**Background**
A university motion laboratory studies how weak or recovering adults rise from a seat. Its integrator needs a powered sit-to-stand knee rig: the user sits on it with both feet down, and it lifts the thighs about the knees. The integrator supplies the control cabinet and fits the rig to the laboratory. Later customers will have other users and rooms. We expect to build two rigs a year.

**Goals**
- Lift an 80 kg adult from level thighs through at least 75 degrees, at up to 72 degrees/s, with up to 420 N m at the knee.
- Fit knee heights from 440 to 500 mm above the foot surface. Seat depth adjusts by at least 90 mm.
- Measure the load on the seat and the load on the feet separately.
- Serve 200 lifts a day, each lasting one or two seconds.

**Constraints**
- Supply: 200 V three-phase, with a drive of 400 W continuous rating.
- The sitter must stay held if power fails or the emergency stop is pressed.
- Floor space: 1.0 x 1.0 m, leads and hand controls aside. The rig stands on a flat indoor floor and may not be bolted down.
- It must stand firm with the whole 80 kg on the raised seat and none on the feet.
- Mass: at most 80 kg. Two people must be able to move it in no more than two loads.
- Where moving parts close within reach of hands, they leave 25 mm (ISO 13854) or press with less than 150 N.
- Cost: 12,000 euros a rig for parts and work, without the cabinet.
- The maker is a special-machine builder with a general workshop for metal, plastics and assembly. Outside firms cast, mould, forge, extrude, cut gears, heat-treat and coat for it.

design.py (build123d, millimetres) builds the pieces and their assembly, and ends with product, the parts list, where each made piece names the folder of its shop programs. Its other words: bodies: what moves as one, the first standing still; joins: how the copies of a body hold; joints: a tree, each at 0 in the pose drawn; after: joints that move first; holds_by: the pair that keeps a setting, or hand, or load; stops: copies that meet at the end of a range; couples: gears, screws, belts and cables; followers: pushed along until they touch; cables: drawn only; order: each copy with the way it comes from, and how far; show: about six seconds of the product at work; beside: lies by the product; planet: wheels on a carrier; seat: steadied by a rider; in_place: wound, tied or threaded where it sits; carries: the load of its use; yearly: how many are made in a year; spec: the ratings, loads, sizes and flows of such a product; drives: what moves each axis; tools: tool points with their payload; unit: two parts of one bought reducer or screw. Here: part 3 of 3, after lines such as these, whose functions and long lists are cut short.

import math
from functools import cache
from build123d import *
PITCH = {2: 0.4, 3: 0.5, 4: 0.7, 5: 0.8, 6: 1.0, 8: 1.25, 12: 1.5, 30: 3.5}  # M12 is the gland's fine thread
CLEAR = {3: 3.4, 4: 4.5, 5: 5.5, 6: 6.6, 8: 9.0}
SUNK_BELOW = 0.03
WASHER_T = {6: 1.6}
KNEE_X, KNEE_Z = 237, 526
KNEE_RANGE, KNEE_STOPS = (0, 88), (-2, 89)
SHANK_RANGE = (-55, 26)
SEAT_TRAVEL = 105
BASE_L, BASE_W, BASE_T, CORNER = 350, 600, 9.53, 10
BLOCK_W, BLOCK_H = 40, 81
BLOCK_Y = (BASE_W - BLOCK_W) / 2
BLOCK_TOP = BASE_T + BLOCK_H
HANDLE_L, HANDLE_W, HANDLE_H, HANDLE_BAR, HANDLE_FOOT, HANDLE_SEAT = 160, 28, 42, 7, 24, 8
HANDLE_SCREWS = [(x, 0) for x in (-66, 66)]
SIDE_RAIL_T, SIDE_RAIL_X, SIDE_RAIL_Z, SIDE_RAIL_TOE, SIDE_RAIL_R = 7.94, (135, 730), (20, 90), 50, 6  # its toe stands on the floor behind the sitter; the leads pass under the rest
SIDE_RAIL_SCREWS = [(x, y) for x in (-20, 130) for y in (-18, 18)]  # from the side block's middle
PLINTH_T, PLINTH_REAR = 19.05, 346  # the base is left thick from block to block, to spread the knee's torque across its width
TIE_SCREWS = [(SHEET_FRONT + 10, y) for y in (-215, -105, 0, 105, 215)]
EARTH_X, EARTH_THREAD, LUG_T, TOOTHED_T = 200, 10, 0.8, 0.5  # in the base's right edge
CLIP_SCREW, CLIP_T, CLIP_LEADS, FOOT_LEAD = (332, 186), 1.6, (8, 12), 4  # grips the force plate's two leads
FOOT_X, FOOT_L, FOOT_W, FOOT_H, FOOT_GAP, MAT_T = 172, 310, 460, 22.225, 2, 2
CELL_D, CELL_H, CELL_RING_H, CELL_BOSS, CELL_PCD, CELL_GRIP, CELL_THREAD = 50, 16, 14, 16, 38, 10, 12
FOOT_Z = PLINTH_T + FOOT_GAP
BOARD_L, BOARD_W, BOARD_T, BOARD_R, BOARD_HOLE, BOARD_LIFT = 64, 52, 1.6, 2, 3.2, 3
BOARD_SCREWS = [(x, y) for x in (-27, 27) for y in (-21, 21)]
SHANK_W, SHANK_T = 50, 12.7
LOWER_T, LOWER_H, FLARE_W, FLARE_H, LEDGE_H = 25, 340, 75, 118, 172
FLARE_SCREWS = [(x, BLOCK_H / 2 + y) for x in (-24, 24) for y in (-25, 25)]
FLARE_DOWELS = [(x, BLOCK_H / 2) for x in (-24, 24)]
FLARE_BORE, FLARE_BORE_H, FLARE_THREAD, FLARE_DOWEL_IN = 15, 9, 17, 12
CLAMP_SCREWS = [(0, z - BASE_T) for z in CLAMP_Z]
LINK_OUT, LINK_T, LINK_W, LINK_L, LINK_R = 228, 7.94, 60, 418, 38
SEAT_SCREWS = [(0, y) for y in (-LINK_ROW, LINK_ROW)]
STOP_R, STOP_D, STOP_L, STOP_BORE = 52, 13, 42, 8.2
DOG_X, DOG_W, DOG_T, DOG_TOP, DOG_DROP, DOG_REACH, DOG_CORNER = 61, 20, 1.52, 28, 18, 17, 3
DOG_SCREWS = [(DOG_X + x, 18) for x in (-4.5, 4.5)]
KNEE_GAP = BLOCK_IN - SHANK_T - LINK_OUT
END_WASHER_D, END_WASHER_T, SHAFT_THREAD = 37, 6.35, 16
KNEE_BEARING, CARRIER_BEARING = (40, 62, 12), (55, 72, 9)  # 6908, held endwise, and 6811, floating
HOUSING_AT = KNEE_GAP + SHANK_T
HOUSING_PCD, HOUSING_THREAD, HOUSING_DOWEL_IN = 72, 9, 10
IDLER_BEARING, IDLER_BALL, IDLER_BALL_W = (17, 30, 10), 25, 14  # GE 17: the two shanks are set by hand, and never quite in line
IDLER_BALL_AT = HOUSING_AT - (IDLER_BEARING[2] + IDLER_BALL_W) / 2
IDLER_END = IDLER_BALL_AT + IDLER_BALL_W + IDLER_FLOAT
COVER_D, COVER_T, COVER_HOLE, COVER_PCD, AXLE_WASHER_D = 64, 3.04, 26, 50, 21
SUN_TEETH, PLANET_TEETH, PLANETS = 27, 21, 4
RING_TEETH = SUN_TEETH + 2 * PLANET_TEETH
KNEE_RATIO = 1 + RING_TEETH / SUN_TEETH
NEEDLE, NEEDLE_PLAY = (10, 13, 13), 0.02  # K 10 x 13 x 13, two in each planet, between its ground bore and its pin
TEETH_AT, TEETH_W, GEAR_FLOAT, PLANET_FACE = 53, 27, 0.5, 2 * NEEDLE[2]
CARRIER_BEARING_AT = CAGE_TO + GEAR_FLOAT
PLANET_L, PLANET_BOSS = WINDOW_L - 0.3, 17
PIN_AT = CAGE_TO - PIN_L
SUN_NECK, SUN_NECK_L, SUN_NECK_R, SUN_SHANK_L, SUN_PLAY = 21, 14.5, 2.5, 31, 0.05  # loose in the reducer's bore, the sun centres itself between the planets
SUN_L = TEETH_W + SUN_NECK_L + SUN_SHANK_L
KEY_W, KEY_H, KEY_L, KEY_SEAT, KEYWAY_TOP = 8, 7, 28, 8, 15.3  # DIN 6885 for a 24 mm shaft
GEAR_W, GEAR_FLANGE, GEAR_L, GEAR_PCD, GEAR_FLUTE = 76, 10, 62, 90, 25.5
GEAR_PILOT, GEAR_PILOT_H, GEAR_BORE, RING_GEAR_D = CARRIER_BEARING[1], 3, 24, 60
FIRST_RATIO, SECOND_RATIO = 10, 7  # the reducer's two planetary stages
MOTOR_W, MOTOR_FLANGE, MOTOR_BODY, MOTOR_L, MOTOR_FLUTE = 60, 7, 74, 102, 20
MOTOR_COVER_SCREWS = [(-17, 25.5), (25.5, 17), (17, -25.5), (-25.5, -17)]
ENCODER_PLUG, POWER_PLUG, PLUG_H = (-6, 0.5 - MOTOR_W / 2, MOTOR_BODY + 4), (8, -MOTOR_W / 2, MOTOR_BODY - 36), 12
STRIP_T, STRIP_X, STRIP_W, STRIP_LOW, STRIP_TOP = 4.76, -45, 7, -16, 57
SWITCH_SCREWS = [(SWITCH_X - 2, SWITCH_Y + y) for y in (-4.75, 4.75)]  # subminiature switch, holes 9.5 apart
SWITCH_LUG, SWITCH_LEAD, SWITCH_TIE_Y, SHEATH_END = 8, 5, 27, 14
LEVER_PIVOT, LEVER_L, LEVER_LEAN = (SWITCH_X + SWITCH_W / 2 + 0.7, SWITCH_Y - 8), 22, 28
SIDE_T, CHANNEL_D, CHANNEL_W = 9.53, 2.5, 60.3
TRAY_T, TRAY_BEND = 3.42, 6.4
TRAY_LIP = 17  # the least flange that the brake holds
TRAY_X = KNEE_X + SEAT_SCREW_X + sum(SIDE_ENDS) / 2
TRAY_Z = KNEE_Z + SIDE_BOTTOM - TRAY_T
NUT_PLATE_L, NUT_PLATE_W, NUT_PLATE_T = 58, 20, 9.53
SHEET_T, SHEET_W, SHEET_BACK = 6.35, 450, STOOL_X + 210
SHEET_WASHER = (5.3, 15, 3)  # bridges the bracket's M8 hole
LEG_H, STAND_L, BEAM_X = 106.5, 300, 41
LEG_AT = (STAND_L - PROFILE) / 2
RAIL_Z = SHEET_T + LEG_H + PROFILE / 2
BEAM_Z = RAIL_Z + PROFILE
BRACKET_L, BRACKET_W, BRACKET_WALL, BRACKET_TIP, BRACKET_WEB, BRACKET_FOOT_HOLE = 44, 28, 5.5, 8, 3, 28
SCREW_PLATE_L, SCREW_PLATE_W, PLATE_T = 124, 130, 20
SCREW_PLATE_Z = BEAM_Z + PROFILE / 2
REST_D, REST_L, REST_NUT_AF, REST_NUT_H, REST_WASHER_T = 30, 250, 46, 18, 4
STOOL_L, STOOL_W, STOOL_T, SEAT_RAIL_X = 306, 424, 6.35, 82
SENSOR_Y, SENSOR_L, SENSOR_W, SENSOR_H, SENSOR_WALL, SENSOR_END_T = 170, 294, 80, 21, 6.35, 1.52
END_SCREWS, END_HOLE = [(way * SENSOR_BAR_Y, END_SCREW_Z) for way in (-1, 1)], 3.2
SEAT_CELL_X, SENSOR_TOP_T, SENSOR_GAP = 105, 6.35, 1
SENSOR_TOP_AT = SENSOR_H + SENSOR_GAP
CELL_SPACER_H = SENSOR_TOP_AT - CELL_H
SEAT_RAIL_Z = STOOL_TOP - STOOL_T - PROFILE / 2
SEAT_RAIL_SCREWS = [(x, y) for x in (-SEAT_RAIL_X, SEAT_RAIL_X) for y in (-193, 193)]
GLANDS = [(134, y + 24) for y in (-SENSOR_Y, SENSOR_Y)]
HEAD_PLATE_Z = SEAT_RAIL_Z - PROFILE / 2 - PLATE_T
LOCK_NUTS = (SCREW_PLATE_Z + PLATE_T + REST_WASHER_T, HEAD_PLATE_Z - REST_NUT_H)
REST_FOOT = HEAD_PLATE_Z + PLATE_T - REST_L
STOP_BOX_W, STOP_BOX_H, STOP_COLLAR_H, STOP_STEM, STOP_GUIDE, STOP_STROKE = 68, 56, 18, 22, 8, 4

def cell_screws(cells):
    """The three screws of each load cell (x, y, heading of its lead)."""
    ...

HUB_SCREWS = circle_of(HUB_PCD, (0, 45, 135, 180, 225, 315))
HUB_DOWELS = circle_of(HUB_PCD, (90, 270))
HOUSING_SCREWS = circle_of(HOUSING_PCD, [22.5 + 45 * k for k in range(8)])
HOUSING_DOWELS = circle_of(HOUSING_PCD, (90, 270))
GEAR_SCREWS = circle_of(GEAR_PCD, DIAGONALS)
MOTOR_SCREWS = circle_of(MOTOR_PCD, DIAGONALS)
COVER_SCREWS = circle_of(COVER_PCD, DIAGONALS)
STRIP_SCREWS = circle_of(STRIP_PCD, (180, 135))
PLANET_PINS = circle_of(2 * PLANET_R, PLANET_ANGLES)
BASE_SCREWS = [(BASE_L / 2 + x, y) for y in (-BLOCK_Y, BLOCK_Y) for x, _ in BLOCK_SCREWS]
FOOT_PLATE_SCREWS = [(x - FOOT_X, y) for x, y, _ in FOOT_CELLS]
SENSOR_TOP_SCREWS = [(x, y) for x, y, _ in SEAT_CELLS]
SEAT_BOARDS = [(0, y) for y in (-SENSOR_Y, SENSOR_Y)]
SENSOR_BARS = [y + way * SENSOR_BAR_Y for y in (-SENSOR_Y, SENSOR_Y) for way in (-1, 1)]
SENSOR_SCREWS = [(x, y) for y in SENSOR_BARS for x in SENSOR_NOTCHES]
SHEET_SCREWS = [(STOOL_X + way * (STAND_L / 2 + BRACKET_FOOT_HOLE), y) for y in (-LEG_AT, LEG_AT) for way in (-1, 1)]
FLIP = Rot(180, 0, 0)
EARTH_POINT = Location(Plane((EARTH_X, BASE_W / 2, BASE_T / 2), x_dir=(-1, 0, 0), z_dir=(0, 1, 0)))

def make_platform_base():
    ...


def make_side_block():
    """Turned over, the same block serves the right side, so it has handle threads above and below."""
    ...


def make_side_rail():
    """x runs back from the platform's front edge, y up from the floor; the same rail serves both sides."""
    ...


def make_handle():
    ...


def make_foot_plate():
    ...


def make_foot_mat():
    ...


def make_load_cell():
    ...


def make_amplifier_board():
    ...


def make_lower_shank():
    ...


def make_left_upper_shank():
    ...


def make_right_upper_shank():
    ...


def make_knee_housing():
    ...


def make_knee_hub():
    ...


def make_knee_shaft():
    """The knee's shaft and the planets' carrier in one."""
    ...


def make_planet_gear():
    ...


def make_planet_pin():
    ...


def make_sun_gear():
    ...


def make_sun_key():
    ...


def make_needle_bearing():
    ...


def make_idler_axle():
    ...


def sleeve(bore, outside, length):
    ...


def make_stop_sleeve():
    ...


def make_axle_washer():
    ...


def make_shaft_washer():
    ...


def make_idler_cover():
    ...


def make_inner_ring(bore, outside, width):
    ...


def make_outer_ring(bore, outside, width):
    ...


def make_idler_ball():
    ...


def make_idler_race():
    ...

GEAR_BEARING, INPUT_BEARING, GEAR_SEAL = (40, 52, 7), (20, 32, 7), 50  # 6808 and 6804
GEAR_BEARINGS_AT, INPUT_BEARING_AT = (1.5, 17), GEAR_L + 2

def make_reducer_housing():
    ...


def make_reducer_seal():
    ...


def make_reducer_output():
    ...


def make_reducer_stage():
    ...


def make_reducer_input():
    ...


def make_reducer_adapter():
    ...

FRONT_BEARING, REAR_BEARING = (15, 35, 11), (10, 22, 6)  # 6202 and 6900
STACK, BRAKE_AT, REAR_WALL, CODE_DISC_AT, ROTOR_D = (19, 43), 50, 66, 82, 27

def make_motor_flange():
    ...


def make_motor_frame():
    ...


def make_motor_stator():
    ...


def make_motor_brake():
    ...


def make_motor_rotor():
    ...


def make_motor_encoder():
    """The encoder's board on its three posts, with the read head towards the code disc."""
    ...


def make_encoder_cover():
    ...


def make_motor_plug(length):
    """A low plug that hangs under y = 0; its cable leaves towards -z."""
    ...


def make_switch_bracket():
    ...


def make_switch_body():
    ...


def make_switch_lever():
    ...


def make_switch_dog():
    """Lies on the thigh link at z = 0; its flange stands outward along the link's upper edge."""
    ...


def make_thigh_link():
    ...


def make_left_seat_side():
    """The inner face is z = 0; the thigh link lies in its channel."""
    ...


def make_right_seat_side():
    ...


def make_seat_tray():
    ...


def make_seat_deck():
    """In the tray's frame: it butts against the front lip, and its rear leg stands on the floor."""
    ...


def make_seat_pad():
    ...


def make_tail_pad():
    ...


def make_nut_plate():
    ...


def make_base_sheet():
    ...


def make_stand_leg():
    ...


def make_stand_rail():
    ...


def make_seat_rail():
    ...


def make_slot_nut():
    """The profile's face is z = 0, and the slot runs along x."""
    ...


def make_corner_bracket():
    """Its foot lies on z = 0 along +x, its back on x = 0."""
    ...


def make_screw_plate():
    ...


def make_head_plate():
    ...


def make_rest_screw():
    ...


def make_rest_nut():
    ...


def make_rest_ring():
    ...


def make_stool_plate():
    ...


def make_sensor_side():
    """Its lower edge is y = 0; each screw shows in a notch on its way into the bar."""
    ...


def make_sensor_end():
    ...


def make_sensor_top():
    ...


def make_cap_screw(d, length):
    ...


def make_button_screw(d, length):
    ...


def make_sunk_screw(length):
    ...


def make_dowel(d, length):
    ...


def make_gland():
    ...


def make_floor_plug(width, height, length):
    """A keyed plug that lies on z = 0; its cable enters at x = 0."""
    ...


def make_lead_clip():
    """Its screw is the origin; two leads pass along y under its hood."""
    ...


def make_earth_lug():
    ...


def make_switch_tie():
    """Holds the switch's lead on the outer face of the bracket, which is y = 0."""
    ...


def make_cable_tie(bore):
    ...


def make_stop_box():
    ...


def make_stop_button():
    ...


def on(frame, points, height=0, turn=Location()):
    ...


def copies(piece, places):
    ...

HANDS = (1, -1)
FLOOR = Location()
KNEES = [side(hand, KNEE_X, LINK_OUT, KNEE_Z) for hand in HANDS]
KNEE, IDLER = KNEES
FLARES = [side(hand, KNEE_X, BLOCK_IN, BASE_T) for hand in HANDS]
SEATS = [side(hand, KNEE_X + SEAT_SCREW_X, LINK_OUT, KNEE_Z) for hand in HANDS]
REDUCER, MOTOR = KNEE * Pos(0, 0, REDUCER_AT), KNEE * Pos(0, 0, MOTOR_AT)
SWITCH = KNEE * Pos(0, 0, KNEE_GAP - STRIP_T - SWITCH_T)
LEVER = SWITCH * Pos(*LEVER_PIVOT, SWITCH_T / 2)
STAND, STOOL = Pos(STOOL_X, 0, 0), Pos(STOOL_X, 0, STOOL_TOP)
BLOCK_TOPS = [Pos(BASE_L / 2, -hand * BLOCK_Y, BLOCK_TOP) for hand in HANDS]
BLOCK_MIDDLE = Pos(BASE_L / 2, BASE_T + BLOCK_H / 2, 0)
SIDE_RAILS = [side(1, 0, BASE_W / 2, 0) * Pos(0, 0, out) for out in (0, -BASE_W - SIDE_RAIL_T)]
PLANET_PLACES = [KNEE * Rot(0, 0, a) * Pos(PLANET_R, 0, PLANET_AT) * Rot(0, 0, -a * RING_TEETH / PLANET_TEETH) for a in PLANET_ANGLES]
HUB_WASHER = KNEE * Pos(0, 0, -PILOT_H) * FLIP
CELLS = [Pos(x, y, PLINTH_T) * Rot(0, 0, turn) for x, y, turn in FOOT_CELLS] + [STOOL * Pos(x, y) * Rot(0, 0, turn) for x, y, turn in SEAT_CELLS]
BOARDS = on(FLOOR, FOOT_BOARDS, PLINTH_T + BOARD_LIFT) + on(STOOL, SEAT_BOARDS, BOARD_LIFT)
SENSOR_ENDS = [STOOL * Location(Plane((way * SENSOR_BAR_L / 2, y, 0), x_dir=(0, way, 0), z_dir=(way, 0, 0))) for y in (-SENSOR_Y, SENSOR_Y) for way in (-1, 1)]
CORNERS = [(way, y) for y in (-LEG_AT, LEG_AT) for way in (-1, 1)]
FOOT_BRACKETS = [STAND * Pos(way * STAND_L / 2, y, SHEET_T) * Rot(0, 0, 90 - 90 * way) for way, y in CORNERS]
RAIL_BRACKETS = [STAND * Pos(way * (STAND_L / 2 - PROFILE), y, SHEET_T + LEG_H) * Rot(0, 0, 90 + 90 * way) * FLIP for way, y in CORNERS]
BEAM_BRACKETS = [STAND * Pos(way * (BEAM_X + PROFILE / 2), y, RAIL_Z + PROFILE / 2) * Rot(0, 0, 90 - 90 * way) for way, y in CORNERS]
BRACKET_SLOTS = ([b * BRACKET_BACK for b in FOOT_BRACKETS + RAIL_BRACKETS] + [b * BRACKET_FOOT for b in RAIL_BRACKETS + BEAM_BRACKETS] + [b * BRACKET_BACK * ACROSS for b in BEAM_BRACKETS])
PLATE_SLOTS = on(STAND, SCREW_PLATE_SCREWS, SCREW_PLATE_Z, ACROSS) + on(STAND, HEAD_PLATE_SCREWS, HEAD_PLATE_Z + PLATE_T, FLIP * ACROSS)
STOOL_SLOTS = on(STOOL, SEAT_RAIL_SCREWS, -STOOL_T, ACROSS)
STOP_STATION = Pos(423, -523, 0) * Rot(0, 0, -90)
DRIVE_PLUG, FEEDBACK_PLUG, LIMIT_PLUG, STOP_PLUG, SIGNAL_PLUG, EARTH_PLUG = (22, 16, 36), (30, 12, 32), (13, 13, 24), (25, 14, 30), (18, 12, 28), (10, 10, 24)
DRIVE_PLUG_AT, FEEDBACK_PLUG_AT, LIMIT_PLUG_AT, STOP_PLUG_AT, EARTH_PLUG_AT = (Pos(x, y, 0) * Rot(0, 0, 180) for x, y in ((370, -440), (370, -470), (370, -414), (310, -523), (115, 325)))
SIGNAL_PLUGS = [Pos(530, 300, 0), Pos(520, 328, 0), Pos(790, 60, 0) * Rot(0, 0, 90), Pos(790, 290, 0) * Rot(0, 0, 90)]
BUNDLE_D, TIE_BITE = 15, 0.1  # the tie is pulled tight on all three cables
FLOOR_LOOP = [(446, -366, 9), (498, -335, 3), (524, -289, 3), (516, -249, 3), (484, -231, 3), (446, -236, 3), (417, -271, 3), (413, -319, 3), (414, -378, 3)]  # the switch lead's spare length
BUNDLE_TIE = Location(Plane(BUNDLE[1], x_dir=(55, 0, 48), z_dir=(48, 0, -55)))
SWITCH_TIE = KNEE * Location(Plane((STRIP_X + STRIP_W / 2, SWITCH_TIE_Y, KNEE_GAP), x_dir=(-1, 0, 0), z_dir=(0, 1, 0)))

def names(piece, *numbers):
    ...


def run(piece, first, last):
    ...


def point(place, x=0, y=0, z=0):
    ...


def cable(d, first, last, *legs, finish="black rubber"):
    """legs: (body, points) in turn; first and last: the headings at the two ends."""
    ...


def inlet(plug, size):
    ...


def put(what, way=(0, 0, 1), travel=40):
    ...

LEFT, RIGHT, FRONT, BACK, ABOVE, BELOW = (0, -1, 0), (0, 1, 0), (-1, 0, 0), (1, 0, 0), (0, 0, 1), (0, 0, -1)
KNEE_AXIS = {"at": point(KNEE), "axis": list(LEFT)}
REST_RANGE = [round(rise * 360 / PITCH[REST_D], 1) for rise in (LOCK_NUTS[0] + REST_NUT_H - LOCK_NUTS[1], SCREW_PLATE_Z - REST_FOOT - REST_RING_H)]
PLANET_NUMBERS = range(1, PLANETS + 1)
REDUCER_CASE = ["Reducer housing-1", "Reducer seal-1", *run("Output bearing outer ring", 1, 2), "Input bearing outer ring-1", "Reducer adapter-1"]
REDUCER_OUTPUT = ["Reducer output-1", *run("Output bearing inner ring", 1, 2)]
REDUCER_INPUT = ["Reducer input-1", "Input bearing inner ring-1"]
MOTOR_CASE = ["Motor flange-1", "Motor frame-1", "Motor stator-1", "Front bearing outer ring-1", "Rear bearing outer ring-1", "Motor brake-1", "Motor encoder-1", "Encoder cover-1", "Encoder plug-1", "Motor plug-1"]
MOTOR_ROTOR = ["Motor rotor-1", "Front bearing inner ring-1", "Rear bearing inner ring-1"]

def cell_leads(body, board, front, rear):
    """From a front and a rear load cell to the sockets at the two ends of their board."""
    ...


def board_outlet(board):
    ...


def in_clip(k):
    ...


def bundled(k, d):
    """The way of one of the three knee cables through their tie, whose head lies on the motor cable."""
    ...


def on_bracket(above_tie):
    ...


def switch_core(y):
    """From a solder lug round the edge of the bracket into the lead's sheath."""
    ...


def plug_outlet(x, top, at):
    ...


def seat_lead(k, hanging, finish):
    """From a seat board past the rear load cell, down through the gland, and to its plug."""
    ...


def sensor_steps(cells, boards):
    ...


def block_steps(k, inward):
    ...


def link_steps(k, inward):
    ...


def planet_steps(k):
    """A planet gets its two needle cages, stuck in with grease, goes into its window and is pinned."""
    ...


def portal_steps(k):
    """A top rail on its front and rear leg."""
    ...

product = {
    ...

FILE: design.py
    "bodies": {
        "frame": ["Platform base-1"],
        "shanks": ["Left upper shank-1", "Right upper shank-1", "Knee housing-1", *run("Housing dowel", 1, 2), *run("Housing screw", 1, 8), "Knee bearing outer ring-1", "Carrier bearing outer ring-1", *REDUCER_CASE, *run("Reducer screw", 1, 4),
                   *MOTOR_CASE, *run("Encoder cover screw", 1, 4), *run("Motor screw", 1, 4), "Switch bracket-1", *run("Switch bracket screw", 1, 2), "Limit switch-1", *run("Switch screw", 1, 2), "Switch cable tie-1",
                   "Idler bearing outer ring-1", "Idler cover-1", *run("Idler cover screw", 1, 4)],
        "thighs": [*run("Thigh link", 1, 2), *run("Hub dowel", 1, 4), *run("Hub screw", 1, 12), "Knee hub-1", "Knee shaft-1", "Knee bearing inner ring-1", "Carrier bearing inner ring-1", *run("Planet pin", 1, PLANETS), "Shaft washer-1", "Shaft screw-1",
                   "Switch dog-1", *run("Dog screw", 1, 2), "Stop sleeve-1", "Stop screw-1", "Idler axle-1", "Idler bearing inner ring-1", "Axle washer-1", "Axle screw-1"],
        "seat": ["Seat tray-1", "Left seat side-1", "Right seat side-1", "Seat deck-1", "Seat pad-1", "Tail pad-1", *run("Nut plate", 1, 2), *run("Seat washer", 1, 4), *run("Seat screw", 1, 4)],
        **{f"planet {k}": [f"Planet gear-{k}", *run("Needle bearing", 2 * k - 1, 2 * k)] for k in PLANET_NUMBERS},
        "sun": ["Sun gear-1", "Sun key-1", *REDUCER_OUTPUT],
        "first stage": ["Reducer first stage-1"],
        "rotor": MOTOR_ROTOR + REDUCER_INPUT,
        "switch lever": ["Limit switch lever-1"],
        "stop button": ["Stop button-1"],
        "stool": ["Rest screw-1", "Rest ring-1", "Lock nut-2", "Head plate-1", *run("Plate screw", 5, 8), *run("Seat rail", 1, 2), *run("Slot nut", 25, 32), "Stool plate-1", *run("Stool plate screw", 1, 4), *run("Cable gland", 1, 2),
                  *run("Load cell", 5, 8), *run("Cell screw", 13, 24), *run("Amplifier board", 3, 4), *run("Board spacer", 9, 16), *run("Board screw", 9, 16), *run("Sensor side", 1, 4),
                  *run("Sensor side screw", 1, 16), *run("Sensor end", 1, 4), *run("Sensor end screw", 1, 8), *run("Cell spacer", 1, 4), *run("Sensor top", 1, 2), *run("Sensor top screw", 1, 4)],
    },
    # Screws that turn with the knee or hold its drive, and the rest ring, go on with thread locker; the housing and reducer screws are class 12.9.
    "joins": [
        ["Foot mat-1", "Foot plate-1", "rests"],  # lifts off the foot plate's screws and the ties
        ["Seat pad-1", "Seat deck-1", "glue"], ["Tail pad-1", "Seat tray-1", "glue"],
        # TIG, in a jig that holds the sides upright at the links' width; the seam along the front lip is ground flush.
        ["Left seat side-1", "Seat tray-1", "weld"], ["Right seat side-1", "Seat tray-1", "weld"],
        *[["Seat deck-1", other, "weld"] for other in ("Seat tray-1", "Left seat side-1", "Right seat side-1")],
        *[[f"Flare dowel-{n}", f"Side block-{(n + 1) // 2}", "press"] for n in range(1, 5)],
        *[[f"Hub dowel-{n}", "Knee hub-1" if n < 3 else "Idler axle-1", "press"] for n in range(1, 5)],
        *[[f"Housing dowel-{n}", "Knee housing-1", "press"] for n in (1, 2)],
        ["Knee bearing inner ring-1", "Knee shaft-1", "press"], ["Carrier bearing inner ring-1", "Knee shaft-1", "press"],
        *[[f"Planet pin-{k}", "Knee shaft-1", "press"] for k in PLANET_NUMBERS],
        ["Idler bearing outer ring-1", "Right upper shank-1", "press"], ["Switch cable tie-1", "Switch bracket-1", "tie"],
    ],
    "joints": [
        # Four clamp screws at 10 N m hold the shanks, and four more the seat; they are eased by hand first
        {"name": "shank length", "type": "slide", "on": "frame", "moves": "shanks", "at": point(FLARES[0], 0, CLAMP_SCREWS[0][1], -SHANK_T), "axis": list(ABOVE), "range": list(SHANK_RANGE), "after": {"knee": 30}, "holds_by": ["Left upper shank-1", "Lower shank-1"]},
        # The limit switch opens before the range ends, and at 0 the tray lies on the stool. The hub's lugs meet the head's at -2 and 89 degrees; the stop sleeve backs them up at 90.
        {"name": "knee", "type": "hinge", "on": "shanks", "moves": "thighs", **KNEE_AXIS, "range": list(KNEE_RANGE)},
        {"name": "seat depth", "type": "slide", "on": "thighs", "moves": "seat", "at": point(SEATS[0]), "axis": list(BACK), "range": [0, SEAT_TRAVEL], "holds_by": ["Left seat side-1", "Thigh link-1"]},
        {"name": "seat rest", "type": "screw", "on": "frame", "moves": "stool", "at": point(STAND, 0, 0, SCREW_PLATE_Z), "axis": list(ABOVE), "pitch": PITCH[REST_D], "range": REST_RANGE, "after": {"knee": 80}, "holds_by": ["Lock nut-1", "Rest screw-1"]},
        *[{"name": f"planet {k}", "type": "hinge", "on": "thighs", "moves": f"planet {k}", "at": point(PLANET_PLACES[k - 1], 0, 0, PLANET_L / 2), "axis": list(LEFT)} for k in PLANET_NUMBERS],
        {"name": "sun", "type": "hinge", "on": "shanks", "moves": "sun", **KNEE_AXIS},
        {"name": "first stage", "type": "hinge", "on": "shanks", "moves": "first stage", **KNEE_AXIS},
        {"name": "rotor", "type": "hinge", "on": "shanks", "moves": "rotor", **KNEE_AXIS},
        {"name": "switch lever", "type": "hinge", "on": "shanks", "moves": "switch lever", "at": point(LEVER), "axis": list(LEFT), "range": [0, LEVER_LEAN]},
        {"name": "stop button", "type": "slide", "on": "frame", "moves": "stop button", "at": point(STOP_STATION, 0, 0, STOP_BOX_H), "axis": list(BELOW), "range": [0, STOP_STROKE], "holds_by": ["Stop button-1", "Stop box-1"]},
    ],
    "stops": [
        {"joint": "shank length", "at": SHANK_RANGE[0], "between": ["Left upper shank-1", "Shank screw-2"]},
        {"joint": "shank length", "at": SHANK_RANGE[1], "between": ["Left upper shank-1", "Shank screw-1"]},
        {"joint": "seat depth", "at": 0, "between": ["Seat screw-1", "Thigh link-1"]},
        {"joint": "seat depth", "at": SEAT_TRAVEL, "between": ["Seat screw-1", "Thigh link-1"]},
        {"joint": "seat rest", "at": REST_RANGE[0], "between": ["Lock nut-2", "Lock nut-1"]},
        {"joint": "seat rest", "at": REST_RANGE[1], "between": ["Rest ring-1", "Screw plate-1"]},
    ],

    "couples": [
        *[{"follows": f"planet {k}", "drive": "knee", "ratio": -RING_TEETH / PLANET_TEETH, "between": [f"Planet gear-{k}", "Knee housing-1"], "planet": True} for k in PLANET_NUMBERS],
        {"follows": "sun", "drive": "knee", "ratio": KNEE_RATIO, "between": ["Sun gear-1", "Planet gear-1"], "planet": True},
        {"follows": "first stage", "drive": "sun", "ratio": SECOND_RATIO, "between": ["Reducer first stage-1", "Reducer output-1"], "unit": True},
        {"follows": "rotor", "drive": "first stage", "ratio": FIRST_RATIO, "between": ["Reducer input-1", "Reducer first stage-1"], "unit": True},
    ],
    "followers": [{"joint": "switch lever", "between": ["Limit switch lever-1", "Switch dog-1"], "toward": -1}],
    # A sitter's whole 80 kg asks 260 N m, and 350 with the seat slid right back; the brake holds 2.5 x 249 = 620 N m (175 at the reducer).
    # The amplifier limits the lift to 420 N m (1.9 of the motor's 3.8 N m, 122 N m at the reducer) and the downward push to 50 N m.
    # At 420 N m each of the four meshes carries 2.2 kN on teeth 26 wide. The sun is driven from the rear and the cage held from the front, so their twists oppose each other.
    # With 1.25 for uneven sharing, and face load factors of 1.4 at the sun and 1.8 at the ring, the teeth bear in MPa at 260, 420 and 620 N m:
    #   case-hardened flanks of sun and planets 1150, 1470, 1780 (they endure 1500, and bear 2400 once); roots 330, 540, 800 (600, 2000);
    #   induction-hardened flanks of the ring 900, 1140, 1390 (1180, 1890).
    "drives": [{"joint": "knee", "by": ["Motor stator-1", "Motor rotor-1"], "rated": 285, "peak": 420, "speed": 72, "brake": True}],
    "tools": [{"on": "Seat deck-1", "at": [KNEE_X + 280, 0, TRAY_Z + TRAY_LIP], "payload_kg": 80}],  # the whole sitter at one point
    "carries": [{"on": ["Seat deck-1"], "newtons": 800}, {"on": ["Foot mat-1"], "newtons": 800}],
    # Supply rails; their sources stand in the control cabinet, which is left out:
    #   200 V three-phase from the servo amplifier, 2.6 A rated and 7.8 A peak: motor cable (4 x 0.75 mm2 with earth), drive plug.
    #   The amplifier's electronic thermal relay and its breaker guard the motor against overload.
    #   Protective earth: a core of the motor cable for the motor, and a 2.5 mm2 lead of its own for the frame, earth plug.
    #   24 V 0.45 A from the amplifier's brake relay: two more cores of the motor cable; the brake closes without current.
    #   5 V 0.2 A from the amplifier: encoder cable with its serial pair, feedback plug.
    #   24 V 10 mA: the limit switch's NC contact to the amplifier's forward limit input, limit plug.
    #   24 V 50 mA: the stop button's two NC contacts to the two torque-off inputs and the brake relay, stop plug.
    #   12 V 40 mA to each amplifier board, which feeds two load cells with 5 V and returns two analogue signals: signal plugs 1 to 4.
    #   The seat comes down its last 10 degrees at 5 degrees a second. 30 N on the seat's load cells ends the way down within 20 ms (90 N on a finger),
    #   and lifts the seat again if it comes before the landing angle, which is taught whenever the stool is set.
    "cables": [
        cable(7, RIGHT, FRONT, ("shanks", [plug_outlet(*POWER_PLUG), (232, -422, 480), (198, -406, 476), (168, -376, 484), (182, -338, 476), (222, -322, 456)]),
              ("frame", [(254, -320, 413), (271, -320, 355), (269, -322, 273), (282, -332, 198), *bundled(0, 7), (424, -404, 10), (398, -436, 8), inlet(DRIVE_PLUG_AT, DRIVE_PLUG)])),
        cable(7, RIGHT, FRONT, ("shanks", [plug_outlet(*ENCODER_PLUG), (212, -460, 487), (184, -428, 503), (169, -390, 510), (186, -356, 491), (220, -341, 470)]),
              ("frame", [(257, -335, 414), (277, -335, 343), (283, -335, 255), (293, -342, 190), *bundled(1, 7), (434, -412, 10), (408, -462, 7), inlet(FEEDBACK_PLUG_AT, FEEDBACK_PLUG)])),
        *[switch_core(y) for y in (-SWITCH_LUG, SWITCH_LUG)],
        cable(SWITCH_LEAD, BELOW, FRONT, ("shanks", [on_bracket(SHEATH_END), on_bracket(0), point(SWITCH_TIE, 5, 6, -18), (186, -264, 506), (192, -275, 474), (208, -292, 450), (222, -312, 428)]),
              ("frame", [(221, -324, 395), (229, -334, 350), (248, -345, 286), (272, -352, 218), *bundled(2, SWITCH_LEAD), *FLOOR_LOOP, (394, -409, 5), inlet(LIMIT_PLUG_AT, LIMIT_PLUG)])),
        cable(6, FRONT, FRONT, ("frame", [point(STOP_STATION, 0, -STOP_BOX_W / 2 - 14, 14), (340, -523, 8), inlet(STOP_PLUG_AT, STOP_PLUG)])),
        cable(3.6, FRONT, FRONT, ("frame", [point(EARTH_POINT, 17, 0, TOOTHED_T + 2.5), (150, 314, 5), inlet(EARTH_PLUG_AT, EARTH_PLUG)]), finish="#8cb814 rubber"),
        cable(FOOT_LEAD, BACK, BACK, ("frame", [board_outlet(BOARDS[0]), (226, -170, 23), (238, -148, 23), (238, -60, 23), (238, 70, 23), (238, 128, 23), (243, 143, 23), (258, 150, 23), (300, 150, 23), (324, 150, 23), (339, 157, 22), *in_clip(1),
                                                (352, 212, 21), (380, 232, 12), (450, 290, 4), inlet(SIGNAL_PLUGS[0], SIGNAL_PLUG)])),
        cable(FOOT_LEAD, BACK, BACK, ("frame", [board_outlet(BOARDS[1]), (226, 184, 31), (243, 164, 29), (268, 155, 23), (300, 155, 23), (323, 155, 23), (335, 160, 22), *in_clip(0),
                                                (347, 215, 22), (374, 238, 12), (440, 314, 4), inlet(SIGNAL_PLUGS[1], SIGNAL_PLUG)])),
        seat_lead(0, [(688, -143, 270), (720, -130, 222), (768, -105, 170), (786, -70, 60), (790, 0, 8)], "black rubber"),
        seat_lead(1, [(688, 194, 270), (720, 190, 200), (768, 185, 110), (786, 195, 40), (790, 240, 8)], "grey rubber"),
        *[lead for k in range(4) for lead in cell_leads("frame" if k < 2 else "stool", BOARDS[k], CELLS[2 * k], CELLS[2 * k + 1])],
    ],
    "order": [
        put("Base sheet-1"), put("Platform base-1"), put(run("Tie washer", 1, 5)), put(run("Tie screw", 1, 5)), put("Earth washer-1", RIGHT), put("Earth lug-1", RIGHT), put("Earth screw-1", RIGHT),
        *sensor_steps((1, 4), (1, 2)), put("Lead clip-1"), put("Clip screw-1"), put("Foot plate-1"), put(run("Foot plate screw", 1, 4)), put("Foot mat-1"),
        {"group": "left block", "steps": block_steps(1, RIGHT)}, put("@left block", ABOVE, 60),
        {"group": "right block", "steps": block_steps(2, LEFT)}, put("@right block", ABOVE, 60),
        put(run("Block screw", 1, 4), ABOVE, 100), put(run("Handle", 1, 2)), put(run("Handle screw", 1, 4), ABOVE, 70),
        put("Side rail-1", LEFT), put(run("Side rail screw", 1, 4), LEFT), put("Side rail-2", RIGHT), put(run("Side rail screw", 5, 8), RIGHT),
        {"group": "left portal", "steps": portal_steps(1)}, put("@left portal"),
        {"group": "right portal", "steps": portal_steps(2)}, put("@right portal"), put(run("Sheet washer", 1, 4)), put(run("Sheet screw", 1, 4)),
        put(run("Stand rail", 3, 4)), put(names("Slot nut", 17, 18, 21, 23), LEFT, 130), put(names("Slot nut", 19, 20, 22, 24), RIGHT, 130),
        put(run("Corner bracket", 9, 12)), put(run("Bracket screw", 13, 16)), put(names("Bracket screw", 17, 19), FRONT), put(names("Bracket screw", 18, 20), BACK),
        put("Screw plate-1"), put(run("Plate screw", 1, 4)), put("Rest washer-1"), put("Lock nut-1"),
        {"group": "stool top", "steps": [
            put("Stool plate-1"), put(run("Cable gland", 1, 2), BELOW), put(run("Sensor side", 1, 4)), put(run("Sensor side screw", 1, 16), BELOW),
            put(names("Sensor end", 1, 3), FRONT), put(names("Sensor end screw", 1, 2, 5, 6), FRONT), put(names("Sensor end", 2, 4), BACK), put(names("Sensor end screw", 3, 4, 7, 8), BACK),
            put(run("Seat rail", 1, 2), BELOW), put(names("Slot nut", 25, 27, 29, 31), LEFT, 230), put(names("Slot nut", 26, 28, 30, 32), RIGHT, 230), put(run("Stool plate screw", 1, 4)),
            *sensor_steps((5, 8), (3, 4)), put(run("Cell spacer", 1, 4)), put(run("Sensor top", 1, 2)), put(run("Sensor top screw", 1, 4)),
            put("Head plate-1", BELOW), put(run("Plate screw", 5, 8), BELOW), put("Rest screw-1", BELOW), put("Lock nut-2", BELOW, 240)]},
        put("@stool top", ABOVE, 140), put("Rest ring-1", BELOW, 20),
        {"group": "carrier", "steps": [put("Knee shaft-1"), *[step for k in PLANET_NUMBERS for step in planet_steps(k)], put(["Carrier bearing outer ring-1", "Carrier bearing inner ring-1"], LEFT)]},
        {"group": "left knee", "steps": [
            put("Knee housing-1"), put(["Knee bearing outer ring-1", "Knee bearing inner ring-1"], RIGHT), put(run("Housing dowel", 1, 2), RIGHT), put("Left upper shank-1", RIGHT), put(run("Housing screw", 1, 8), RIGHT),
            put("Switch bracket-1", RIGHT), put(run("Switch bracket screw", 1, 2), RIGHT), put(["Limit switch-1", "Limit switch lever-1"], RIGHT), put(run("Switch screw", 1, 2), RIGHT),
            put("@carrier", LEFT, 110), put("Knee hub-1", RIGHT, 50), put("Shaft washer-1", RIGHT), put("Shaft screw-1", RIGHT),
            *link_steps(1, RIGHT), put("Switch dog-1", LEFT), put(run("Dog screw", 1, 2), LEFT), put("Stop sleeve-1", BACK), put("Stop screw-1", LEFT, 60)]},
        {"group": "right knee", "steps": [
            put("Right upper shank-1"), put(["Idler bearing outer ring-1", "Idler bearing inner ring-1"], RIGHT), put("Idler cover-1", RIGHT), put(run("Idler cover screw", 1, 4), RIGHT),
            put("Idler axle-1", LEFT), put("Axle washer-1", RIGHT), put("Axle screw-1", RIGHT), *link_steps(2, LEFT)]},
        {"group": "seat", "steps": [put("Seat tray-1"), put("Left seat side-1", ABOVE), put("Right seat side-1", ABOVE), put("Seat deck-1", ABOVE, 130), put("Seat pad-1"), put("Tail pad-1")]},
        put("@left knee", ABOVE, 150), put(run("Shank washer", 1, 2), LEFT), put(run("Shank screw", 1, 2), LEFT),
        put("@right knee", ABOVE, 150), put(run("Shank washer", 3, 4), RIGHT), put(run("Shank screw", 3, 4), RIGHT),
        put("@seat", BACK, 320), put("Nut plate-1", RIGHT), put("Nut plate-2", LEFT),
        put(run("Seat washer", 1, 2), LEFT), put(run("Seat screw", 1, 2), LEFT), put(run("Seat washer", 3, 4), RIGHT), put(run("Seat screw", 3, 4), RIGHT),
        {"group": "sun", "steps": [put("Sun gear-1"), put("Sun key-1", BACK)]}, put("@sun", LEFT, 60),  # the stage is packed with grease
        put(REDUCER_CASE + REDUCER_OUTPUT + ["Reducer first stage-1"] + REDUCER_INPUT, LEFT, 50), put(run("Reducer screw", 1, 4), LEFT, 110),
        put(MOTOR_CASE + MOTOR_ROTOR, LEFT), put(run("Encoder cover screw", 1, 4), LEFT), put(run("Motor screw", 1, 4), LEFT, 120),
        put(["Stop box-1", "Stop button-1"]), put(["Drive plug-1", "Feedback plug-1", "Limit plug-1", "Stop plug-1", *run("Signal plug", 2, 4), "Earth plug-1"]), put("Signal plug-1", LEFT), {"put": ["Bundle tie-1", "Switch cable tie-1"], "in_place": "tied"},
    ],
    "beside": ["Stop box-1", "Stop button-1"],
    "show": [
        {"move": {"knee": 85}, "seconds": 1.8},
        {"move": {"shank length": 22, "seat depth": 60, "seat rest": 30}, "seconds": 0.8},
        {"move": {"shank length": 0, "seat depth": 0, "seat rest": 0}, "seconds": 0.8},
        {"move": {"knee": 10}, "seconds": 1.6},
        {"move": {"knee": 0}, "seconds": 2, "steady": True},
    ],
    "spec": {
        "grams": 78000,  # my estimate
        "watts": 400,
        "volts": 200,
        "loads": [{"joint": "knee", "newton_metres": 420}],
    },
}

if __name__ == "__main__":
    assembly = Compound(children=[
        # platform
        Location() * make_platform_base(),  # Platform base-1
        *copies(make_side_block(), [Pos(BASE_L / 2, -hand * BLOCK_Y, BASE_T + BLOCK_H / 2) * Rot(90 - 90 * hand, 0, 0) for hand in HANDS]),  # Side block
        *copies(make_cap_screw(8, 90), on(FLOOR, BASE_SCREWS, BLOCK_TOP)),  # Block screw
        *copies(make_handle(), BLOCK_TOPS),  # Handle
        *copies(make_cap_screw(6, 20), [p for top in BLOCK_TOPS for p in on(top, HANDLE_SCREWS, HANDLE_SEAT)]),  # Handle screw
        *copies(make_side_rail(), SIDE_RAILS),  # Side rail
        *copies(make_cap_screw(8, 20), on(SIDE_RAILS[0] * BLOCK_MIDDLE, SIDE_RAIL_SCREWS, SIDE_RAIL_T) + on(SIDE_RAILS[1] * BLOCK_MIDDLE, SIDE_RAIL_SCREWS, 0, FLIP)),  # Side rail screw
        *copies(sleeve(6.4, 12, WASHER_T[6]), on(FLOOR, TIE_SCREWS, PLINTH_T)),  # Tie washer
        *copies(make_cap_screw(6, 20), on(FLOOR, TIE_SCREWS, PLINTH_T + WASHER_T[6])),  # Tie screw
        Pos(*CLIP_SCREW, PLINTH_T) * make_lead_clip(),  # Lead clip-1
        Pos(*CLIP_SCREW, PLINTH_T + CLIP_T) * make_cap_screw(4, 8),  # Clip screw-1
        EARTH_POINT * sleeve(4.3, 8, TOOTHED_T),  # Earth washer-1
        EARTH_POINT * Pos(0, 0, TOOTHED_T) * make_earth_lug(),  # Earth lug-1
        EARTH_POINT * Pos(0, 0, TOOTHED_T + LUG_T) * make_cap_screw(4, 8),  # Earth screw-1
        # force sensors under the feet and the seat
        *copies(make_load_cell(), CELLS),  # Load cell
        *copies(make_cap_screw(4, 16), [p for cell in CELLS for p in on(cell, cell_screws([(0, 0, 0)]), CELL_GRIP)]),  # Cell screw
        *copies(make_amplifier_board(), BOARDS),  # Amplifier board
        *copies(sleeve(BOARD_HOLE, 6, BOARD_LIFT), [p for board in BOARDS for p in on(board, BOARD_SCREWS, -BOARD_LIFT)]),  # Board spacer
        *copies(make_button_screw(3, 10), [p for board in BOARDS for p in on(board, BOARD_SCREWS, BOARD_T)]),  # Board screw
        Pos(FOOT_X, 0, FOOT_Z) * make_foot_plate(),  # Foot plate-1
        *copies(make_sunk_screw(16), on(Pos(FOOT_X, 0, 0), FOOT_PLATE_SCREWS, FOOT_Z + FOOT_H - SUNK_BELOW)),  # Foot plate screw
        Pos(FOOT_X, 0, FOOT_Z + FOOT_H) * make_foot_mat(),  # Foot mat-1
        # shank links
        *copies(make_lower_shank(), FLARES),  # Lower shank
        *copies(make_dowel(8, 20), [p for flare in FLARES for p in on(flare, FLARE_DOWELS, FLARE_DOWEL_IN - 20)]),  # Flare dowel
        *copies(make_cap_screw(8, 30), [p for flare in FLARES for p in on(flare, FLARE_SCREWS, FLARE_BORE_H - LOWER_T, FLIP)]),  # Flare screw
        KNEE * Pos(0, 0, KNEE_GAP) * make_left_upper_shank(),  # Left upper shank-1
        IDLER * Pos(0, 0, KNEE_GAP) * make_right_upper_shank(),  # Right upper shank-1
        *copies(sleeve(6.4, 12, WASHER_T[6]), [p for flare in FLARES for p in on(flare, CLAMP_SCREWS)]),  # Shank washer
        *copies(make_cap_screw(6, 25), [p for flare in FLARES for p in on(flare, CLAMP_SCREWS, WASHER_T[6])]),  # Shank screw
        # left knee
        KNEE * Pos(0, 0, HOUSING_AT) * make_knee_housing(),  # Knee housing-1
        *copies(make_dowel(5, 20), on(KNEE, HOUSING_DOWELS, HOUSING_AT + HOUSING_DOWEL_IN - 20)),  # Housing dowel
        *copies(make_cap_screw(5, 20), on(KNEE, HOUSING_SCREWS, KNEE_GAP, FLIP)),  # Housing screw
        KNEE * Pos(0, 0, HOUSING_AT) * make_outer_ring(*KNEE_BEARING),  # Knee bearing outer ring-1
        KNEE * Pos(0, 0, HOUSING_AT) * make_inner_ring(*KNEE_BEARING),  # Knee bearing inner ring-1
        KNEE * Pos(0, 0, CARRIER_BEARING_AT) * make_outer_ring(*CARRIER_BEARING),  # Carrier bearing outer ring-1
        KNEE * Pos(0, 0, CARRIER_BEARING_AT) * make_inner_ring(*CARRIER_BEARING),  # Carrier bearing inner ring-1
        KNEE * make_knee_shaft(),  # Knee shaft-1
        KNEE * make_knee_hub(),  # Knee hub-1
        HUB_WASHER * make_shaft_washer(),  # Shaft washer-1
        HUB_WASHER * Pos(0, 0, END_WASHER_T - SUNK_BELOW) * make_sunk_screw(20),  # Shaft screw-1
        *copies(make_planet_gear(), PLANET_PLACES),  # Planet gear
        *copies(make_needle_bearing(), [planet * Pos(0, 0, PLANET_L / 2 - k * NEEDLE[2]) for planet in PLANET_PLACES for k in (1, 0)]),  # Needle bearing
        *copies(make_planet_pin(), on(KNEE, PLANET_PINS, PIN_AT)),  # Planet pin
        KNEE * Pos(0, 0, TEETH_AT) * make_sun_gear(),  # Sun gear-1
        KNEE * Pos(KEY_SEAT, 0, TEETH_AT + SUN_L - SUN_SHANK_L / 2) * make_sun_key(),  # Sun key-1
        # reducer
        REDUCER * make_reducer_housing(),  # Reducer housing-1
        REDUCER * Pos(0, 0, -GEAR_PILOT_H) * make_reducer_seal(),  # Reducer seal-1
        *copies(make_outer_ring(*GEAR_BEARING), [REDUCER * Pos(0, 0, at) for at in GEAR_BEARINGS_AT]),  # Output bearing outer ring
        *copies(make_inner_ring(*GEAR_BEARING), [REDUCER * Pos(0, 0, at) for at in GEAR_BEARINGS_AT]),  # Output bearing inner ring
        REDUCER * make_reducer_output(),  # Reducer output-1
        REDUCER * make_reducer_stage(),  # Reducer first stage-1
        REDUCER * make_reducer_input(),  # Reducer input-1
        REDUCER * Pos(0, 0, INPUT_BEARING_AT) * make_outer_ring(*INPUT_BEARING),  # Input bearing outer ring-1
        REDUCER * Pos(0, 0, INPUT_BEARING_AT) * make_inner_ring(*INPUT_BEARING),  # Input bearing inner ring-1
        REDUCER * Pos(0, 0, GEAR_L) * make_reducer_adapter(),  # Reducer adapter-1
        *copies(make_cap_screw(6, 20), on(REDUCER, GEAR_SCREWS, GEAR_FLANGE)),  # Reducer screw
        # servo motor
        MOTOR * make_motor_flange(),  # Motor flange-1
        MOTOR * make_motor_frame(),  # Motor frame-1
        MOTOR * make_motor_stator(),  # Motor stator-1
        MOTOR * make_motor_rotor(),  # Motor rotor-1
        MOTOR * make_outer_ring(*FRONT_BEARING),  # Front bearing outer ring-1
        MOTOR * make_inner_ring(*FRONT_BEARING),  # Front bearing inner ring-1
        MOTOR * Pos(0, 0, REAR_WALL) * make_outer_ring(*REAR_BEARING),  # Rear bearing outer ring-1
        MOTOR * Pos(0, 0, REAR_WALL) * make_inner_ring(*REAR_BEARING),  # Rear bearing inner ring-1
        MOTOR * make_motor_brake(),  # Motor brake-1
        MOTOR * make_motor_encoder(),  # Motor encoder-1
        MOTOR * make_encoder_cover(),  # Encoder cover-1
        *copies(make_button_screw(3, 8), on(MOTOR, MOTOR_COVER_SCREWS, MOTOR_BODY + 3)),  # Encoder cover screw
        MOTOR * Pos(*ENCODER_PLUG) * make_motor_plug(22),  # Encoder plug-1
        MOTOR * Pos(*POWER_PLUG) * make_motor_plug(30),  # Motor plug-1
        *copies(make_cap_screw(5, 16), on(MOTOR, MOTOR_SCREWS, MOTOR_FLANGE)),  # Motor screw
        # limit switch and stop
        KNEE * Pos(0, 0, KNEE_GAP - STRIP_T) * make_switch_bracket(),  # Switch bracket-1
        *copies(make_button_screw(3, 10), on(KNEE, STRIP_SCREWS, KNEE_GAP - STRIP_T, FLIP)),  # Switch bracket screw
        SWITCH * make_switch_body(),  # Limit switch-1
        LEVER * Rot(0, 0, -LEVER_LEAN) * make_switch_lever(),  # Limit switch lever-1
        *copies(make_cap_screw(2, 10), on(SWITCH, SWITCH_SCREWS, 0, FLIP)),  # Switch screw
        KNEE * Pos(DOG_X, 0, 0) * make_switch_dog(),  # Switch dog-1
        *copies(make_button_screw(3, 8), on(KNEE, DOG_SCREWS, DOG_T)),  # Dog screw
        KNEE * Pos(STOP_R, 0, 0) * make_stop_sleeve(),  # Stop sleeve-1
        KNEE * Pos(STOP_R, 0, STOP_L) * make_cap_screw(8, 50),  # Stop screw-1
        # right knee
        IDLER * make_idler_axle(),  # Idler axle-1
        IDLER * Pos(0, 0, IDLER_BALL_AT + IDLER_BALL_W / 2) * make_idler_race(),  # Idler bearing outer ring-1
        IDLER * Pos(0, 0, IDLER_BALL_AT + IDLER_BALL_W / 2) * make_idler_ball(),  # Idler bearing inner ring-1
        IDLER * Pos(0, 0, IDLER_END) * make_axle_washer(),  # Axle washer-1
        IDLER * Pos(0, 0, IDLER_END + COVER_T) * make_button_screw(6, 12),  # Axle screw-1
        IDLER * Pos(0, 0, HOUSING_AT) * make_idler_cover(),  # Idler cover-1
        *copies(make_button_screw(4, 10), on(IDLER, COVER_SCREWS, HOUSING_AT + COVER_T)),  # Idler cover screw
        # thigh links and seat
        *copies(make_thigh_link(), [KNEE * Pos(0, 0, -LINK_T), KNEE * Pos(0, 0, -2 * LINK_OUT)]),  # Thigh link
        *copies(make_dowel(8, 20), [p for knee in KNEES for p in on(knee, HUB_DOWELS, -LINK_T + 0.5)]),  # Hub dowel
        *copies(make_button_screw(8, 20), [p for knee in KNEES for p in on(knee, HUB_SCREWS, -LINK_T, FLIP)]),  # Hub screw
        SEATS[0] * Pos(0, 0, -CHANNEL_D) * make_left_seat_side(),  # Left seat side-1
        SEATS[1] * Pos(0, 0, -CHANNEL_D) * make_right_seat_side(),  # Right seat side-1
        Pos(TRAY_X, 0, TRAY_Z) * make_seat_tray(),  # Seat tray-1
        Pos(TRAY_X, 0, TRAY_Z) * make_seat_deck(),  # Seat deck-1
        Pos(TRAY_X, 0, TRAY_Z + TRAY_LIP) * make_seat_pad(),  # Seat pad-1
        Pos(TRAY_X, 0, TRAY_Z + TRAY_T) * make_tail_pad(),  # Tail pad-1
        *copies(make_nut_plate(), [seat * Pos(0, 0, -LINK_T - NUT_PLATE_T) for seat in SEATS]),  # Nut plate
        *copies(sleeve(6.4, 12, WASHER_T[6]), [p for seat in SEATS for p in on(seat, SEAT_SCREWS, SIDE_T - CHANNEL_D)]),  # Seat washer
        *copies(make_cap_screw(6, 25), [p for seat in SEATS for p in on(seat, SEAT_SCREWS, SIDE_T - CHANNEL_D + WASHER_T[6])]),  # Seat screw
        # stand
        Location() * make_base_sheet(),  # Base sheet-1
        *copies(make_stand_leg(), [STAND * Pos(way * LEG_AT, y, SHEET_T + LEG_H / 2) for way, y in CORNERS]),  # Stand leg
        *copies(make_stand_rail(), on(STAND, [(0, -LEG_AT), (0, LEG_AT)], RAIL_Z, Rot(0, 90, 0)) + on(STAND, [(-BEAM_X, 0), (BEAM_X, 0)], BEAM_Z, Rot(90, 0, 0))),  # Stand rail
        *copies(make_corner_bracket(), FOOT_BRACKETS + RAIL_BRACKETS + BEAM_BRACKETS),  # Corner bracket
        *copies(make_slot_nut(), BRACKET_SLOTS + PLATE_SLOTS + STOOL_SLOTS),  # Slot nut
        *copies(make_cap_screw(8, 16), [slot * Pos(0, 0, BRACKET_WALL) for slot in BRACKET_SLOTS]),  # Bracket screw
        *copies(sleeve(*SHEET_WASHER), on(FLOOR, SHEET_SCREWS, SHEET_T + BRACKET_WALL)),  # Sheet washer
        *copies(make_cap_screw(5, 14), on(FLOOR, SHEET_SCREWS, SHEET_T + BRACKET_WALL + SHEET_WASHER[2])),  # Sheet screw
        STAND * Pos(0, 0, SCREW_PLATE_Z) * make_screw_plate(),  # Screw plate-1
        *copies(make_cap_screw(8, 30), [slot * Pos(0, 0, PLATE_T) for slot in PLATE_SLOTS]),  # Plate screw
        STAND * Pos(0, 0, SCREW_PLATE_Z + PLATE_T) * sleeve(31, 56, REST_WASHER_T),  # Rest washer-1
        *copies(make_rest_nut(), [STAND * Pos(0, 0, z) for z in LOCK_NUTS]),  # Lock nut
        # stool top
        STAND * Pos(0, 0, HEAD_PLATE_Z + PLATE_T) * make_rest_screw(),  # Rest screw-1
        STAND * Pos(0, 0, REST_FOOT) * make_rest_ring(),  # Rest ring-1
        STAND * Pos(0, 0, HEAD_PLATE_Z) * make_head_plate(),  # Head plate-1

        *copies(make_seat_rail(), on(STAND, [(-SEAT_RAIL_X, 0), (SEAT_RAIL_X, 0)], SEAT_RAIL_Z, Rot(90, 0, 0))),  # Seat rail
        STOOL * Pos(0, 0, -STOOL_T) * make_stool_plate(),  # Stool plate-1
        *copies(make_button_screw(8, 16), on(STOOL, SEAT_RAIL_SCREWS)),  # Stool plate screw
        *copies(make_gland(), on(STOOL, GLANDS, -STOOL_T, FLIP)),  # Cable gland
        *copies(make_sensor_side(), on(STOOL, [(0, y) for y in SENSOR_BARS], 0, Rot(90, 0, 0))),  # Sensor side
        *copies(make_button_screw(3, 16), on(STOOL, SENSOR_SCREWS, -STOOL_T, FLIP)),  # Sensor side screw
        *copies(make_sensor_end(), SENSOR_ENDS),  # Sensor end
        *copies(make_button_screw(3, 10), [p for end in SENSOR_ENDS for p in on(end, END_SCREWS, SENSOR_END_T)]),  # Sensor end screw
        *copies(sleeve(CLEAR[6], CELL_BOSS, CELL_SPACER_H), on(STOOL, SENSOR_TOP_SCREWS, CELL_H)),  # Cell spacer
        *copies(make_sensor_top(), on(STOOL, SEAT_BOARDS, SENSOR_TOP_AT)),  # Sensor top
        *copies(make_sunk_screw(20), on(STOOL, SENSOR_TOP_SCREWS, SENSOR_TOP_AT + SENSOR_TOP_T - SUNK_BELOW)),  # Sensor top screw
        BUNDLE_TIE * make_cable_tie(BUNDLE_D),  # Bundle tie-1
        SWITCH_TIE * make_switch_tie(),  # Switch cable tie-1
        # on the floor, at the cables' ends
        STOP_STATION * make_stop_box(),  # Stop box-1
        STOP_STATION * Pos(0, 0, STOP_BOX_H + STOP_COLLAR_H) * make_stop_button(),  # Stop button-1
        DRIVE_PLUG_AT * make_floor_plug(*DRIVE_PLUG),  # Drive plug-1
        FEEDBACK_PLUG_AT * make_floor_plug(*FEEDBACK_PLUG),  # Feedback plug-1
        LIMIT_PLUG_AT * make_floor_plug(*LIMIT_PLUG),  # Limit plug-1
        STOP_PLUG_AT * make_floor_plug(*STOP_PLUG),  # Stop plug-1
        *copies(make_floor_plug(*SIGNAL_PLUG), SIGNAL_PLUGS),  # Signal plug
        EARTH_PLUG_AT * make_floor_plug(*EARTH_PLUG),  # Earth plug-1
    ])
